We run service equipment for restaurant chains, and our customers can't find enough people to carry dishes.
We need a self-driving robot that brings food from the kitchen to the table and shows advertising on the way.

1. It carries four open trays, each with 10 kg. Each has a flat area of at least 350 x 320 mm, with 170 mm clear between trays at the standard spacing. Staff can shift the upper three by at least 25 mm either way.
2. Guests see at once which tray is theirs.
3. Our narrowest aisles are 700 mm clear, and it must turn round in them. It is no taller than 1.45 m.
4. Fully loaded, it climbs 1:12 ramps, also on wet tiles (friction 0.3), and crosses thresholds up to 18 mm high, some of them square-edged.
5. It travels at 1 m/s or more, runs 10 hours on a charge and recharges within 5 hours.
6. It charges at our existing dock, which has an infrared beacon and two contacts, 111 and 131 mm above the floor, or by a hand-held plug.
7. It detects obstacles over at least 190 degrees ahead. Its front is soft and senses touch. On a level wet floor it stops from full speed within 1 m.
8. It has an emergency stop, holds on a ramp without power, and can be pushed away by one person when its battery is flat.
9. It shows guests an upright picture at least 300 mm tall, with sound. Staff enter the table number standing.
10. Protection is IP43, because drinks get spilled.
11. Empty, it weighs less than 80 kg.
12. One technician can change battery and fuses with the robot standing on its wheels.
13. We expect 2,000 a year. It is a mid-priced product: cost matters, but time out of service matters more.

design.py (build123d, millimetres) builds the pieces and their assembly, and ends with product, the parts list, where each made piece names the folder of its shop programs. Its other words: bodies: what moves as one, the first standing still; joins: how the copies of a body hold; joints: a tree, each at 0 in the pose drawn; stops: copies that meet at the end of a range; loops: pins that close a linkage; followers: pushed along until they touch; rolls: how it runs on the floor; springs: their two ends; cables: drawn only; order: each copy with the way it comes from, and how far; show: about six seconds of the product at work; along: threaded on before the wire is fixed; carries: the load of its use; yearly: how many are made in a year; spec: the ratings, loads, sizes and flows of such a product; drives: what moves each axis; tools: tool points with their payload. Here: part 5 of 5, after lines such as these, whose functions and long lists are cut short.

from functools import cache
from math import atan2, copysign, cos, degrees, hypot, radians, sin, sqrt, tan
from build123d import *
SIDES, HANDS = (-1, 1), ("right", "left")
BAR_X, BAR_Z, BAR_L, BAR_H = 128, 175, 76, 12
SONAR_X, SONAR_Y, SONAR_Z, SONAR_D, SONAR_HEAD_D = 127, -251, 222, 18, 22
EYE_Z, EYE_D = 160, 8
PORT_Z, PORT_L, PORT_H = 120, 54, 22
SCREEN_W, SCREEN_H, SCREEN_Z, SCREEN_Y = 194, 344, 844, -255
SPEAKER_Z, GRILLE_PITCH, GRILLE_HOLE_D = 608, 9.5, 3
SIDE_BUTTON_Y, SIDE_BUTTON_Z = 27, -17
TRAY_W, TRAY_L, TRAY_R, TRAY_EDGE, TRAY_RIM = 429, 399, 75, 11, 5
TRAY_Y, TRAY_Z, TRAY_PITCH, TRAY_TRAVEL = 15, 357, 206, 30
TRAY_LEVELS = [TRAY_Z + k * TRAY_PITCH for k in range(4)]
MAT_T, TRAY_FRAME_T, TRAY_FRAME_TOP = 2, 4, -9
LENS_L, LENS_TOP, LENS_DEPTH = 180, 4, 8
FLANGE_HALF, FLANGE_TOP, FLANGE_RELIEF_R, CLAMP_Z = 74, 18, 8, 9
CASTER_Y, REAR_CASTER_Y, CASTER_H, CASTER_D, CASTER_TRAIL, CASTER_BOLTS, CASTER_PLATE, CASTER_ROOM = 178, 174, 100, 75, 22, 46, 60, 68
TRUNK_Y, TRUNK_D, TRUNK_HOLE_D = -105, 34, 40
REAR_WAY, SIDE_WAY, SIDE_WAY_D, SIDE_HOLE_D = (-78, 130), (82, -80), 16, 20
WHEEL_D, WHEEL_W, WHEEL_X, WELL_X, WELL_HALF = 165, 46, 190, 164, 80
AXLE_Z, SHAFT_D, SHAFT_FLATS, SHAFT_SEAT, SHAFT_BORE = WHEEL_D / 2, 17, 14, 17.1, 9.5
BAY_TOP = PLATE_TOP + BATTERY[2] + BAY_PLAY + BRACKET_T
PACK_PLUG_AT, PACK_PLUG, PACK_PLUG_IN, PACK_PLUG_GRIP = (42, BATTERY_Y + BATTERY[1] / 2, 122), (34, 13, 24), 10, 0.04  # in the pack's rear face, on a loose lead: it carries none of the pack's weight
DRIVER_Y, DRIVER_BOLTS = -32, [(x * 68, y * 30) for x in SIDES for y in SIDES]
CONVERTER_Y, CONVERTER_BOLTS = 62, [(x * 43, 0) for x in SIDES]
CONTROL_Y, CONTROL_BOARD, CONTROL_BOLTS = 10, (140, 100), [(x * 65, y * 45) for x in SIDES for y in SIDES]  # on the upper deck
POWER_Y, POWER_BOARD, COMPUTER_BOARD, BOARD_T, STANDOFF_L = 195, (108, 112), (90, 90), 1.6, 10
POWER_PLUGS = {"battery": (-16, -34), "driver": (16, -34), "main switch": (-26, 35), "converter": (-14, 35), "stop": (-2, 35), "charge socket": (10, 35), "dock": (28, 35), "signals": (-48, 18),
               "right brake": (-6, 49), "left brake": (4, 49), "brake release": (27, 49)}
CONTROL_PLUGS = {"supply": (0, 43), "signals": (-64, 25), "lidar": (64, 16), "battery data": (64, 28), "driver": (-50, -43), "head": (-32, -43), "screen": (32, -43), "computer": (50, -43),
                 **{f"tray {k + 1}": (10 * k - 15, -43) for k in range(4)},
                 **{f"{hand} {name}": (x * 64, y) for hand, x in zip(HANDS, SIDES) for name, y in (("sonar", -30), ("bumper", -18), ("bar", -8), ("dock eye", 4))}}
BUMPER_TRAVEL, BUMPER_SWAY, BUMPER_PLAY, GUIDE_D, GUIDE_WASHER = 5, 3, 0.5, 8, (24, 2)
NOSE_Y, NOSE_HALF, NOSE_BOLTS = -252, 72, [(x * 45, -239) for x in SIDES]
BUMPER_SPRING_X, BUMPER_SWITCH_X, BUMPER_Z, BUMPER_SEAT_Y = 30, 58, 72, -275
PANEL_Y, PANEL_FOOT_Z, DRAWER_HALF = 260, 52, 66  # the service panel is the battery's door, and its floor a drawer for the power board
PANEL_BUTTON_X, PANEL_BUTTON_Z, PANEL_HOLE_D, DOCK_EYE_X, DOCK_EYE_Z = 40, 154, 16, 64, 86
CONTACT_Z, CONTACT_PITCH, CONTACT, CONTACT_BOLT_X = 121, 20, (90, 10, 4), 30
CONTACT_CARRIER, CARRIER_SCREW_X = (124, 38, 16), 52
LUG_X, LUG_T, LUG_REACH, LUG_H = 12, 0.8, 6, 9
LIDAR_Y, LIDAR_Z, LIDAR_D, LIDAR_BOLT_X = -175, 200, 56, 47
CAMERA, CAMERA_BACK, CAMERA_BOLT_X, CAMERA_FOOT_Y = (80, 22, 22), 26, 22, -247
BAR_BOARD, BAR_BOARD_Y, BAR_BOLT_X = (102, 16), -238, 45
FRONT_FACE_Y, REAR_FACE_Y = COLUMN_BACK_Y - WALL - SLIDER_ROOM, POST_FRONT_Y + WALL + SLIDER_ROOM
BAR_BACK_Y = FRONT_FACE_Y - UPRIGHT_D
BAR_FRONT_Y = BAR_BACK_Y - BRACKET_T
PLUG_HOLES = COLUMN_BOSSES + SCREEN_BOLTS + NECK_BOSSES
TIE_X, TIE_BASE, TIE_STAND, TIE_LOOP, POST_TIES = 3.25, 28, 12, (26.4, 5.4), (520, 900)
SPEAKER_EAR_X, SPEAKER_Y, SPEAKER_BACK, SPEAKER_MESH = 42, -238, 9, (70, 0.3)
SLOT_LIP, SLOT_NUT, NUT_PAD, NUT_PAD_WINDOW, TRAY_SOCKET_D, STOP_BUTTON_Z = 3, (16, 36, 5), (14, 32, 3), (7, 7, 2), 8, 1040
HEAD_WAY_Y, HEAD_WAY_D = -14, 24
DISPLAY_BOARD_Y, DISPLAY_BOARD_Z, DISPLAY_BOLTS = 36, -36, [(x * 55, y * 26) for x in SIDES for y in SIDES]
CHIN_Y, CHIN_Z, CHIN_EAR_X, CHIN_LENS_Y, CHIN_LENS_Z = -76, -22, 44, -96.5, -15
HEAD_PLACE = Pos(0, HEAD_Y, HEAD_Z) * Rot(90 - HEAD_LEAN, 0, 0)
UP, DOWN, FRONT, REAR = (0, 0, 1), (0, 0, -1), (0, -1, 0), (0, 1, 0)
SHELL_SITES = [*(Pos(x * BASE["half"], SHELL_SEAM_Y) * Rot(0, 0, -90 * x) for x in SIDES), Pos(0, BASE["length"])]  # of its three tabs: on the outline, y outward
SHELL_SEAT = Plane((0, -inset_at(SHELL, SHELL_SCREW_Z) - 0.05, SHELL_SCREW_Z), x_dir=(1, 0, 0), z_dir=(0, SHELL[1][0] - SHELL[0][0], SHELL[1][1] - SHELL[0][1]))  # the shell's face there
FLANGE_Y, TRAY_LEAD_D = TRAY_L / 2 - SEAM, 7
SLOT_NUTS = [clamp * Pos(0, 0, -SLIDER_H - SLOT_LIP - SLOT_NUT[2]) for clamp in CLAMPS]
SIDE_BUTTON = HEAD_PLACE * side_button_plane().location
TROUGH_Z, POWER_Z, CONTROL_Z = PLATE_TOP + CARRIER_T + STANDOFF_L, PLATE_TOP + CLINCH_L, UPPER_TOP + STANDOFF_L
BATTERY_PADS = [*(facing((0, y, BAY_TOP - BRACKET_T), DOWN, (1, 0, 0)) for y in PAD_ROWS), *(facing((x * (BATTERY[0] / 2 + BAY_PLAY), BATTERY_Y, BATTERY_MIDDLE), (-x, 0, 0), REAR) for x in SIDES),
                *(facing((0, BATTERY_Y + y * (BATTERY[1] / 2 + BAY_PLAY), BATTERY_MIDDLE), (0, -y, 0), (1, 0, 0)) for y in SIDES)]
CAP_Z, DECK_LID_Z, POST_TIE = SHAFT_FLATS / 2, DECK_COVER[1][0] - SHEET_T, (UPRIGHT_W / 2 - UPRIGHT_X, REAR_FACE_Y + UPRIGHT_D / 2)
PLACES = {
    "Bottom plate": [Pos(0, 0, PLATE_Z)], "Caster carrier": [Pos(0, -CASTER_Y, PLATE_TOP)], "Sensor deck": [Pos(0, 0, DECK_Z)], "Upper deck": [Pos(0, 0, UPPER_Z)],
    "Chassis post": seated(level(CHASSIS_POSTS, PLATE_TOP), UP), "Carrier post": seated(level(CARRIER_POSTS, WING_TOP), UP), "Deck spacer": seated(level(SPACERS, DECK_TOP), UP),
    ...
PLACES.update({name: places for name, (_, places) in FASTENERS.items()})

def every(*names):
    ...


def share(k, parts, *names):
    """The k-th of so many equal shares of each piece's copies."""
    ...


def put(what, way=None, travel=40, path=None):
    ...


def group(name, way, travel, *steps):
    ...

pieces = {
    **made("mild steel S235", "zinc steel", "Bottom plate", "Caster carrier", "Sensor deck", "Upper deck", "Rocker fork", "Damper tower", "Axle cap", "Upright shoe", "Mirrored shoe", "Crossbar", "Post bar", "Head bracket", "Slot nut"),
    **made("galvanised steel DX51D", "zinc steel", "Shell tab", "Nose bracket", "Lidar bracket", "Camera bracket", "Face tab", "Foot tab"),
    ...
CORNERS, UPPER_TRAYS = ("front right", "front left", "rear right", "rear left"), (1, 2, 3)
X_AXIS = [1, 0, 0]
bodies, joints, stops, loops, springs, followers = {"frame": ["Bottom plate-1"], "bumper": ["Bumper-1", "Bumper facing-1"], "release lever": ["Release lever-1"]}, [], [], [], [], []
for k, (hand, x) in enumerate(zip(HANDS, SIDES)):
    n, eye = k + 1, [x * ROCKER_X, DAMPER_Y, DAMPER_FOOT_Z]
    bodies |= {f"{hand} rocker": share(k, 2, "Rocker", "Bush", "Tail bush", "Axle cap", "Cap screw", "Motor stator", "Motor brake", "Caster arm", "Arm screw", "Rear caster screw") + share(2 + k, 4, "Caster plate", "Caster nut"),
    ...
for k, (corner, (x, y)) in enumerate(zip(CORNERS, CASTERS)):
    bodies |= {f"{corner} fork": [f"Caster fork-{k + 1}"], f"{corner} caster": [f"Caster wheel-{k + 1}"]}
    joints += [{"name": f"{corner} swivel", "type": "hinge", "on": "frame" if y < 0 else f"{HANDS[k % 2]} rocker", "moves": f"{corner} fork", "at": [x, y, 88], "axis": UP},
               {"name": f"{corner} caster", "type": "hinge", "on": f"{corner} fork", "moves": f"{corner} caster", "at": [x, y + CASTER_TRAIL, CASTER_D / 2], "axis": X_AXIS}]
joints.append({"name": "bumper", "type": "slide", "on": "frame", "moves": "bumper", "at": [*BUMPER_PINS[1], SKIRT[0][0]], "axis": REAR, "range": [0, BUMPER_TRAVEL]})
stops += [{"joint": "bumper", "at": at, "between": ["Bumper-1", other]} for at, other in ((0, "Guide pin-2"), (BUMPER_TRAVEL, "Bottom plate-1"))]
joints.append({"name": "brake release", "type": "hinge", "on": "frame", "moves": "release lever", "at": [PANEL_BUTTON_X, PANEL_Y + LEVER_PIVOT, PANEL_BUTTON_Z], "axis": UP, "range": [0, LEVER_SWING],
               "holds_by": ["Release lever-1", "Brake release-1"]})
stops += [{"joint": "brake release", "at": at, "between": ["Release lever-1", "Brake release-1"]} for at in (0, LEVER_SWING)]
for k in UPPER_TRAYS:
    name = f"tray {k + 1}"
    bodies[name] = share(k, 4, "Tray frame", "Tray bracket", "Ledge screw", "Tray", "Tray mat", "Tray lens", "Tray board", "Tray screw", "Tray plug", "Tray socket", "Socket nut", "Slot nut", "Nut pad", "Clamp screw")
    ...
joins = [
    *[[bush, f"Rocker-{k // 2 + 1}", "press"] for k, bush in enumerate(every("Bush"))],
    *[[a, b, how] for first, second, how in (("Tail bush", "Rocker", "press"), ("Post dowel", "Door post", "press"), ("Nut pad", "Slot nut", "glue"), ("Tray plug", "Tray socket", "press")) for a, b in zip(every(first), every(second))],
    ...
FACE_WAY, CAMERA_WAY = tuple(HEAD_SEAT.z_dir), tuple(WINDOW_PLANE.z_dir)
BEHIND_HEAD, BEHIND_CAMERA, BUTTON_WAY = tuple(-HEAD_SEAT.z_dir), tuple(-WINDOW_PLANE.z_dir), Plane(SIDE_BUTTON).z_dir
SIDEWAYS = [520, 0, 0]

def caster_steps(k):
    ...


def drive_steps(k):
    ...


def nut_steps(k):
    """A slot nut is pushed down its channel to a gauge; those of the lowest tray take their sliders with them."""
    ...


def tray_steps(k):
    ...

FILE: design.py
order = [
    put("Bottom plate"), put("Chassis post", UP), *[step for n in (1, 2) for step in group(f"door post {n}", UP, 40, put(f"Door post-{n}"), put(f"Post dowel-{n}", DOWN))],
    put(every("Post screw")[:6], DOWN), put("Buffer", UP),
    *group("carrier", UP, 200, put("Caster carrier"), put("Carrier post", UP), put(every("Post screw")[6:], DOWN), *caster_steps(0), *caster_steps(1), put(every("Standoff")[:4], UP)), put("Carrier screw", UP),
    *group("bay", UP, 160, put("Battery bay"), *[put(pad, path=[[round(10 * v) for v in Plane(place).z_dir], [0, 220, 0]]) for pad, place in zip(every("Battery pad")[:5], BATTERY_PADS)]), put("Bay screw", UP),
    *drive_steps(0), *drive_steps(1), put("Fork screw", DOWN),
    put(every("Motor driver", "Converter"), UP), put("Unit screw", UP), put("Computer", UP, 140), put(every("Board screw")[:4], UP),
    *group("nose", UP, 150, put("Nose bracket"), *[put(share(k, 2, "Bumper switch", "Switch plunger"), FRONT) for k in (0, 1)], put("Switch nut", REAR), put("Spring seat", FRONT), put("Spring seat nut", REAR),
           put("Service socket", FRONT), put("Small panel nut-1", REAR)),
    put("Bracket screw", UP),
    *group("deck", UP, 150, put("Sensor deck"), put(every("Side grommet", "Deck grommet"), UP, 20), put("Damper tower", UP), put("Tower screw", DOWN), put("Tower foot nut", UP),
           *group("camera", UP, 50, put("Camera bracket"), put("Depth camera", CAMERA_WAY), put("Camera screw", BEHIND_CAMERA)), put("Camera foot screw", DOWN),
           *group("lidar", UP, 80, put("Lidar bracket"), put("Lidar", UP), put("Lidar screw", DOWN)), put("Lidar foot screw", UP)),
    put("Deck spacer", UP),
    *[put(share(k, 2, name), (way * SIDES[k], 0, 0), 70) for k in (0, 1) for name, way in (("Tower bolt", 1), ("Tower washer", -1), ("Tower nut", -1))],
    put("Shell tab", UP), put("Shell tab screw", UP), put("Base top", UP, 110), put("Top screw", UP, 60), put("Lidar seal", UP, 60),
    *group("uprights", UP, 60, put("Upper deck"), put(every("Front upright", "Rear upright"), UP), put("Upright screw", DOWN), put(every("Upright shoe", "Mirrored shoe"), UP, 850),
           *[put(share(k, 4, "Shoe bolt"), (x, 0, 0), 60) for k, x in enumerate((1, -1, -1, 1))], put("Shoe screw", UP), put("Shoe nut", DOWN), put("Slot roof", DOWN), put("Roof screw", UP)),
    put("Spacer screw", UP), put("Surround", UP, 860), put("Surround screw", UP), put(every("Standoff")[4:], UP),
    put(every("Crossbar", "Head bracket"), FRONT, 80), put("Crossbar screw", FRONT), put("Post bar", REAR), put("Post bar screw", REAR),
    put(every("Cable tie")[:3], REAR), put(every("Cable tie")[3:], X_AXIS, 20),
    put("Advertising screen", FRONT), put("Screen screw", REAR),
    *group("column", FRONT, 130, put("Column front"), put(every("Screen gasket", "Speaker mesh"), REAR, 100), put("Speaker", REAR, 100), put("Speaker screw", REAR), put("Foot tab", REAR, 70), put("Foot screw", REAR)),
    put("Column screw", REAR), put("Foot tab screw", UP, 60), put("Deck cover", UP, 880), put("Deck cover screw", UP, 60),
    *[step for k in range(len(SLOT_NUTS)) for step in nut_steps(k)], put("Neck", FRONT, 60), put("Neck screw", REAR),
    *group("head", FACE_WAY, 100, put("Head back"), put("Side button", BUTTON_WAY), put("Small panel nut-2", -BUTTON_WAY, 20), put("Chin window", Plane(PLACES["Chin window"][0]).z_dir, 20),
           put(every("Display board", "Chin camera", "Antenna"), FACE_WAY, 60), put("Head board screw", FACE_WAY),
           *group("bezel", FACE_WAY, 40, put("Head bezel"), put("Touchscreen", FACE_WAY)), put("Bezel screw", BEHIND_HEAD)),
    put("Head screw", BEHIND_HEAD, 20),
    *[{"group": f"socket {k + 1}", "steps": [put(carrier), put(f"Tray socket-{k + 1}", FRONT, 60), put(f"Socket nut-{k + 1}", REAR, 20)]} for k, carrier in enumerate(every("Column back", "Twin slider"))],
    put([f"@socket {k + 1}" for k in UPPER_TRAYS], path=[[0, 30, 0], SIDEWAYS]), put(every("Slider")[4:], path=[[0, -30, 0], SIDEWAYS]),
    put("@socket 1", path=[[0, 150, 0], SIDEWAYS]), put("Column back screw", REAR), put(every("Blanking plug")[:len(PLUG_HOLES)], REAR, 20), put("Post front", path=[[0, -80, 0], SIDEWAYS]), put("Post front screw", REAR),
    *group("post", REAR, 70, put("Post back"), put("Stop button", REAR), put("Stop nut", FRONT)), put("Post back screw", REAR),
    put("Control board", UP, 60), put(every("Board screw")[4:8], UP, 60), *group("deck lid", UP, 30, put("Deck lid"), put("Lid seal", DOWN, 10)), put("Deck lid screw", UP),
    *[step for k in range(4) for step in tray_steps(k)],
    *group("skirt", DOWN, 110, put("Skirt"), *[put(flap, (-x, 0, 0), 20) for flap, x in zip(every("Bumper flap"), SIDES)]), put("Skirt screw", DOWN),
    put("Bumper spring", FRONT), *group("bumper", FRONT, 150, put("Bumper"), put("Bumper facing", FRONT, 150)),
    *[step for pin, washer in zip(every("Guide pin"), every("Guide washer")) for step in group(pin.lower(), DOWN, 30, put(pin), put(washer, UP, 20))],
    # All that follows goes on, and comes off for service, while the robot stands on its wheels.
    *group("face", FRONT, 260, put("Sensor face"), put("Sensor window", CAMERA_WAY), put("Sonar", FRONT), put("Colour camera", REAR), put("Light bar", REAR, 70), put("Bar board", REAR, 70), put("Bar screw", REAR),
           put("Face tab", REAR, 70), put("Face screw", REAR), put("Face stud", DOWN, 60), put("Front shell", UP, 150), put("Face foot screw", DOWN, 100), put("Port cover", FRONT)),
    put("Battery", REAR, 400),
    *group("panel", REAR, 170, put("Service panel"), put("Clinch standoff", DOWN), put("Battery pad-6", FRONT), put("Power board", UP, 130), put(every("Board screw")[8:], UP),
           *group("contacts", REAR, 40, put("Contact carrier"), put("Dock contact", REAR), put("Contact screw", FRONT), put("Ring lug", FRONT), put("Lug screw", FRONT)), put("Contact carrier screw", FRONT),
           put(every("Main switch", "Charge socket", "Dock eye"), REAR), put(every("Brake release", "Release lever"), REAR), put(every("Panel nut") + every("Small panel nut")[2:], FRONT), put("Hatch frame", REAR)),
    put("Door screw", REAR), put("Battery plug", path=[[0, 20, 0], [0, 0, 15], SIDEWAYS]), put("Rear shell", REAR, 380),
    *[put(share(k, 3, "Shell screw"), Plane(site * SHELL_SEAT.location).z_dir) for k, site in enumerate(SHELL_SITES)],
]

# Electrics
# Battery rail, 25.9 V, 25 A: battery - cable plug - XT60 - main fuse on the power board. Socket and dock contacts charge it with 8 A in 4 h, each through a diode.
# Switched rail, 25.9 V, 3 A: battery rail - 10 A fuse - main switch - converter and stop chain.
# Stop chain, 25.9 V, 0.5 A: switched rail - 1.1 A fuse - stop button - contact of the brake release - enable relay - coil of the drive relay, and both brakes.
# Drive rail, 25.9 V, 20 A peak: battery rail - 30 A drive relay - XT60 - motor driver. At switch-on and after each stop the precharge is off, and the rail must fall below half in 5 s, or the
#   relay counts as welded. Then the control board switches 22 ohm in from behind the stop button, and closes the enable relay above 85% of the battery's voltage, unless socket or dock are live.
# Brakes, 24 V 5 W each: springs close them without current. Stop button, main switch, a fuse or the battery's protection thus cut the drives and brake at once, with no software.
#   A low-side switch opens them at full voltage for 0.3 s, and holds them at half, 1.4 W each. The release lever on the service panel pulls both open by Bowden cables and stays
#   over centre, with or without a battery; while it is out, its contact keeps the drives dead.
# Stop button: its second contact takes the motor driver's enable away, and tells the control board.
# 12 V rail, 4.5 A: converter - control board - resettable fuses: computer 2.5 A, display board 2 A, advertising screen 1.5 A, lidar, sonars and dock eyes 0.5 A, light bars 0.2 A, tray lights 0.75 A.
# 3.3 V, 0.1 A: regulator on the control board.
# Each hub motor: one channel of the motor driver; phases, Hall sensors and encoder share one lead through the hollow shaft, and the brake's lead and release cable lie beside it.
# Control board: sonars and dock eyes on timer inputs; bumper switches and stop signal on pulled-up inputs; the voltages of battery, drive rail, dock, socket and brakes on analogue inputs;
#   light bars and tray lights on low-side outputs; driver, computer and the battery's protection board on the CAN bus. Leads of base and tower all end at its plugs, under the deck lid.
# Computer: data of lidar, depth camera, colour camera and service socket by USB, display board by Ethernet.
# Display board: touchscreen, chin camera, side button, antennas, speaker, and video for the advertising screen.
# Mean draw 77 W: 51 through the converter, 22 for driver and traction, 3 for the brakes, 1 for the relays. 90% of the pack's 906 Wh last 10.6 h.


def cable(d, *corners, finish="black rubber", body="frame", held=0, bend=3.5):
    """Straight runs between corners, bent at so many diameters; the first so many points are held by the frame, the rest by the body."""
    p = [Vector(corner) for corner in corners]
    ways = [(b - a).normalized() for a, b in zip(p, p[1:])]
    marks = [(p[0], ways[0])]
    for corner, a, b in zip(p[1:], ways, ways[1:]):
        half, r = radians(a.get_angle(b)) / 2, bend * d
        marks += [(corner - a * r * tan(half), a), (corner + (b - a).normalized() * (r / cos(half) - r), (a + b).normalized()), (corner + b * r * tan(half), b)]
    marks.append((p[-1], ways[-1]))
    return {"d": d, "finish": finish, "through": [["frame" if k < held else body, [round(v, 2) for v in at], [round(v, 3) for v in way]] for k, (at, way) in enumerate(marks)]}

def from_power(name, z, plug=11, dx=0):
    """Up from a plug of the power board to the height z."""
    x, y = POWER_PLUGS[name]
    return (x + dx, POWER_Y + y, POWER_Z + BOARD_T + plug), (x + dx, POWER_Y + y, z)


def from_control(name, z, plug=7):
    x, y = CONTROL_PLUGS[name]
    return (x, CONTROL_Y + y, CONTROL_Z + BOARD_T + plug), (x, CONTROL_Y + y, z)


def rear_way(dx, dy, *heights):
    return [(REAR_WAY[0] + dx, REAR_WAY[1] + dy, z) for z in heights]


def from_computer(x, y, port):
    """Out of the front (-1) or rear (1) row of sockets as far as y."""
    return (x, port * COMPUTER_BOARD[1] / 2 - CASTER_Y, TROUGH_Z + 7), (x, y, TROUGH_Z + 7)


def trunk(dx, dy, *heights):
    return [(dx, TRUNK_Y + dy, z) for z in heights]


def down_trunk(name, dx, dy, lane, z, plug=7):
    """From a plug of the control board, at the lane's height to the trunk, and down that to z."""
    return [*from_control(name, lane, plug), *trunk(dx, dy, lane, z)]


def to_column(name, x, y, lane):
    """From a plug of the control board past the trunk, and down to a drip bend between the front uprights."""
    side = copysign(1, CONTROL_PLUGS[name][0])
    return [*from_control(name, lane), (side * 20, TRUNK_Y, lane), (side * 16, -150, lane), (x, y, lane - DRIP)]


def in_head(*points):
    return [(HEAD_PLACE * Pos(point)).position for point in points]


def to_display(x):
    return [(x, LANE_Y, 1060), (x, LANE_Y + 14, 1110), *in_head((x, HEAD_WAY_Y, -58.4), (x, HEAD_WAY_Y, SOCKET_Z), (x, SOCKET_Y, SOCKET_Z))]


LANE_Y, SOCKET_Y, SOCKET_Z, UNIT_Z, SCREEN_BACK_Y = BAR_BACK_Y + TIE_STAND, DISPLAY_BOARD_Y - 31, DISPLAY_BOARD_Z + 5, BAY_TOP + 14, BAR_FRONT_Y - 4
POST_LANE = (POST_TIE[0] + TIE_STAND, POST_TIE[1])
PACK_X, PACK_Y, PACK_Z = Vector(PACK_PLUG_AT) + Vector(-PACK_PLUG[0] / 2 - 1, PACK_PLUG[2] - 7)
DRIP = 8
RED, GREY_LEAD = "red rubber", "grey rubber"
cables = [
    cable(7, *from_power("battery", PACK_Z, 16), (PACK_X, PACK_Y, PACK_Z), finish=RED),  # 2 x 4 mm2
    cable(2.5, *down_trunk("battery data", 4, 6, 322, 200), *rear_way(3, -5, 200, 150), (PACK_X + 12, PACK_Y - 8, 150), (PACK_X + 12, PACK_Y - 8, PACK_Z + PACK_PLUG[1] / 2 + 1), finish=GREY_LEAD),
    cable(7, *from_power("driver", UNIT_Z, 16), (48, 100, UNIT_Z), (48, DRIVER_Y + 42, UNIT_Z), finish=RED),  # 2 x 4 mm2
    cable(4.5, *from_power("converter", UNIT_Z), (-6, 120, UNIT_Z), (-6, CONVERTER_Y + 30, UNIT_Z), finish=RED),
    cable(4.5, *from_power("main switch", 110), (-PANEL_BUTTON_X, 208, PANEL_BUTTON_Z), (-PANEL_BUTTON_X, PANEL_Y - 26, PANEL_BUTTON_Z), finish=RED),
    cable(4.5, *from_power("charge socket", 110), (6, 220, PANEL_BUTTON_Z), (0, PANEL_Y - 18, PANEL_BUTTON_Z), finish=RED),
    *[cable(3, *from_power("dock", z, dx=2 * way), (LUG_X + LUG_REACH, 245, z), (LUG_X + LUG_REACH, PANEL_Y + CONTACT_CARRIER[2] - LUG_H, z), finish=colour) for way, colour in zip(SIDES, (RED, "black rubber")) for z in [CONTACT_Z - way * CONTACT_PITCH / 2]],
    cable(4, *from_power("stop", 100, 7), (-2, 205, 130), (-30, 185, 150), (-30, 160, 178), (-30, 0, 178), (-11, -60, 178), *trunk(-11, -1, 178, 305 + DRIP), (-88, -60, 305), (-88, 90, 305), (POST_LANE[0], 140, 305), (*POST_LANE, 305),
          (*POST_LANE, STOP_BUTTON_Z - 100), (-8, 240, STOP_BUTTON_Z - 60), (-8, 240, STOP_BUTTON_Z - 6.8), finish="yellow rubber"),
    cable(4.5, *down_trunk("signals", -4, -2, 324, 208), *rear_way(-3.5, 2.5, 208, 150), *from_power("signals", 140, 7)[::-1], finish="yellow rubber"),
    cable(4.5, *down_trunk("supply", -3, 6, 328, 214, 11), *rear_way(-2, -3, 214, UNIT_Z + 2), (-24, 120, UNIT_Z + 2), (-24, CONVERTER_Y + 30, UNIT_Z), finish=RED),
    cable(3, *from_power("brake release", 90, 7), (PANEL_BUTTON_X, 244, 120), (PANEL_BUTTON_X, 244, PANEL_BUTTON_Z - PANEL_HOLE_D / 2)),
    cable(3, *down_trunk("driver", -7, 13, 319, UNIT_Z), (-7, DRIVER_Y - 42, UNIT_Z), finish=GREY_LEAD),
    cable(4.5, *down_trunk("computer", 8, -9, 324, TROUGH_Z + 7), from_computer(8, 0, 1)[0], finish=GREY_LEAD),
    cable(2.5, *down_trunk("lidar", 3.5, -7, 325, LIDAR_Z + 10), (3.5, LIDAR_Y + 26, LIDAR_Z + 10), finish=RED),
    cable(4, *from_computer(0, TRUNK_Y - 13.5, 1), *trunk(0, -13.5, LIDAR_Z + 10), (0, LIDAR_Y + 26, LIDAR_Z + 10)),
    cable(4, *from_computer(20, -238.5, -1), (20, -238.5, 110), (55, -238.5, 160), (55, -238.5, 206.7), (CAMERA[0] / 2, -238.5, 206.7)),
    cable(3, *from_computer(-20, -238, -1), (-20, -238, 125), (0, -238, EYE_Z), (0, -253, EYE_Z)),
    cable(3, (0, -218, TROUGH_Z + 10), (0, -218, PORT_Z), (0, NOSE_Y + 16, PORT_Z)),
    cable(5, *from_computer(-7, TRUNK_Y - 9, 1), *trunk(-7, -9, 302 + DRIP), (-7, LANE_Y, 302), *to_display(-7), finish="blue rubber"),
    cable(4, *to_column("head", -1.5, LANE_Y, 329), *to_display(-1.5)),
    cable(4, *to_column("screen", 14, LANE_Y, 329), (14, LANE_Y, SCREEN_Z - 50), (14, SCREEN_BACK_Y, SCREEN_Z - 50)),
    cable(5, (4, SCREEN_BACK_Y, SCREEN_Z + 50), (4, LANE_Y, SCREEN_Z + 50), *to_display(4), finish=GREY_LEAD),
    cable(3, (9, SPEAKER_Y + SPEAKER_BACK, SPEAKER_Z - 8), (9, LANE_Y, SPEAKER_Z - 8), *to_display(9)),
    cable(1, *in_head((-30, -12, -8), (-30, -12, -16), (-30, SOCKET_Y + 4, -16), (-30, SOCKET_Y + 4, SOCKET_Z + 3)), finish="white plastic"),
    cable(2, *in_head((24, CHIN_Y + 4, CHIN_Z + 1), (24, -30, CHIN_Z + 1), (24, -10, SOCKET_Z), (24, SOCKET_Y, SOCKET_Z))),
    cable(2, *[(SIDE_BUTTON * Pos(0, 0, z)).position for z in (-16, -20)], *in_head((-100, SIDE_BUTTON_Y, -16), (-41, SOCKET_Y + 4, -16), (-41, SOCKET_Y + 4, SOCKET_Z + 3))),
]
for hand, x in zip(HANDS, SIDES):
    side = lambda *points: [(x * a, b, c) for a, b, c in points]
    cables += [
        cable(6, *side((54, DRIVER_Y, UNIT_Z), (92, DRIVER_Y, UNIT_Z), (92, -72, 104), (92, -1.6, AXLE_Z), (WHEEL_X - 8, -1.6, AXLE_Z)), body=f"{hand} rocker", held=4),
        cable(2, *from_power(f"{hand} brake", 98, 7), *side((55, 240, 98), (59, 185, 110), (85, 145, 110), (85, 40, 110), (85, 1.2, AXLE_Z + 3.3), (WHEEL_X - 8, 1.2, AXLE_Z + 3.3)), body=f"{hand} rocker", held=13),
        cable(3, (PANEL_BUTTON_X + 3 * x, PANEL_Y - 26, PANEL_BUTTON_Z), (PANEL_BUTTON_X + 3 * x, 205, PANEL_BUTTON_Z), (PANEL_BUTTON_X + 20 * x, 180, 134),
              *side((90, 165, 132), (90, 60, 132), (90, 3.1, AXLE_Z), (WHEEL_X - 8, 3.1, AXLE_Z)), finish=GREY_LEAD, body=f"{hand} rocker", held=10, bend=6),  # Bowden cable of the brake release
        cable(3, *down_trunk(f"{hand} sonar", x * 13, -6, 319, 216), *side((100, -118, 216), (SONAR_X, -170, SONAR_Z), (SONAR_X, SONAR_Y + 18, SONAR_Z))),
        cable(2.5, *down_trunk(f"{hand} bumper", x * 14, 4, 317, 208), *side(*[(SIDE_WAY[0] - 3, SIDE_WAY[1], z) for z in (208, 172)], (62, -110, 172), (BUMPER_SWITCH_X, -238, 125), (BUMPER_SWITCH_X, -238, BUMPER_Z + 5))),
        cable(3, *down_trunk(f"{hand} bar", x * 11, 8, 322, 212), *side(*[(SIDE_WAY[0] + 3, SIDE_WAY[1], z) for z in (212, 172)], (BAR_X, -110, BAR_Z), (BAR_X, BAR_BOARD_Y + BOARD_T, BAR_Z))),
        cable(2.5, *down_trunk(f"{hand} dock eye", 3 + 2 * x, 12, 327, 204), *rear_way(3 + x, 2 - 2 * x, 204, 172), *side((55, 190, 172), (DOCK_EYE_X, 215, 140), (DOCK_EYE_X, 222, DOCK_EYE_Z), (DOCK_EYE_X, PANEL_Y - 16, DOCK_EYE_Z))),
        cable(1.2, *in_head(*side((90, DISPLAY_BOARD_Y, -44.2), (90, DISPLAY_BOARD_Y, SOCKET_Z), (22, DISPLAY_BOARD_Y, SOCKET_Z))), finish=GREY_LEAD)]
TRAY_LANES = [(0, FRONT_FACE_Y - 6), (-18.5, -199), (18.5, -202), (-18.5, -210)]
for k, (z, lane) in enumerate(zip(TRAY_LEVELS, TRAY_LANES)):  # a loop in the column lets each upper tray's socket slide
    socket_z, floor, body = z + CLAMP_Z, z + TRAY_FRAME_TOP + 2.2, f"tray {k + 1}" if k else "frame"
    to_board = lambda x, y: [(x * 165, TRAY_Y + y, floor), (x * 196, TRAY_Y + y / 6, floor), (x * (TRAY_W / 2 - LENS_DEPTH - BOARD_T), TRAY_Y, floor + 3.5)]
    drop, plug_y = TRAY_LANES[0], TRAY_Y - FLANGE_Y + TRAY_FRAME_T + 4
    rise = [(*lane, socket_z + 70), (*drop, socket_z + 70), (*drop, socket_z + 6)] if k else [(*drop, socket_z - 6)]
    cables += [cable(2.5, *to_column(f"tray {k + 1}", *lane, 317 + 2.5 * k), *rise, body=body, held=13),
               cable(2.5, (0, plug_y, socket_z - 4.5), (0, plug_y, floor), (0, TRAY_Y - 12, floor), *to_board(1, -12), body=body),
               cable(2.5, *to_board(1, 12)[::-1], *to_board(-1, 12), body=body)]

# The drive wheels carry 354 N of the empty robot and 522 N of the loaded one. On a wet floor (friction 0.3) they brake it with 134 N, against 90 N on a 1:12 ramp; the brakes slip at 145 N.
# It speeds up at 0.4 m/s2 at most, and at 0.1 on ramps. Ramps and thresholds are slow zones of its map, and are taken at 0.3 m/s.
TOP_SPEED, TRAY_LOAD_KG = 1190, 10
product = {
    "name": "Four-tray restaurant delivery robot with advertising screen",
    "yearly": 2000,
    "pieces": pieces, "bodies": bodies, "joins": joins, "joints": joints, "stops": stops, "loops": loops, "followers": followers, "springs": springs, "cables": cables, "order": order,
    "drives": [{"joint": f"{hand} wheel", "by": [f"Motor stator-{k + 1}", f"Motor rotor-{k + 1}"], "rated": 5, "peak": 12, "speed": round(degrees(TOP_SPEED / AXLE_Z)), "brake": True} for k, hand in enumerate(HANDS)],
    "rolls": {"along": FRONT, "wheels": [[f"{hand} wheel", f"Tyre-{k + 1}"] for k, hand in enumerate(HANDS)] + [[f"{corner} caster", f"Caster wheel-{k + 1}"] for k, corner in enumerate(CORNERS)]},
    "tools": [{"on": f"Tray-{k + 1}", "at": [0, TRAY_Y, z], "payload_kg": TRAY_LOAD_KG} for k, z in enumerate(TRAY_LEVELS)],
    "carries": [{"on": [tray], "newtons": 98} for tray in every("Tray")],
    "show": [
        {"move": {"tray 4 height": 25, "tray 3 height": 10, "tray 2 height": -20}, "seconds": 1},
        {"light": True, "seconds": 0.4},
        {"move": {"roll": 820}, "seconds": 2.2},
        {"move": {"bumper": BUMPER_TRAVEL}, "seconds": 0.3},
        {"move": {"bumper": 0, **{f"{corner} swivel": 180 for corner in CORNERS}}, "seconds": 0.7},
        {"move": {"roll": 0}, "seconds": 1.8},
    ],
    # IP43: sliders, plugs, laps, kerbs with drip lips, the lidar's seal, the speaker's mesh, the hatch frame and the sealed deck lid shut the top and sides; what passes a 0.5 seam
    # runs outside the trunk's chimney to the slot roof's drains. Flaps shut the bumper's gaps; the base is open only underneath.
    "spec": {"size": [488, 579, 1288], "grams": 66300, "volts": 25.9, "watts": 77, "ip": 43, "run_hours": 10},
}
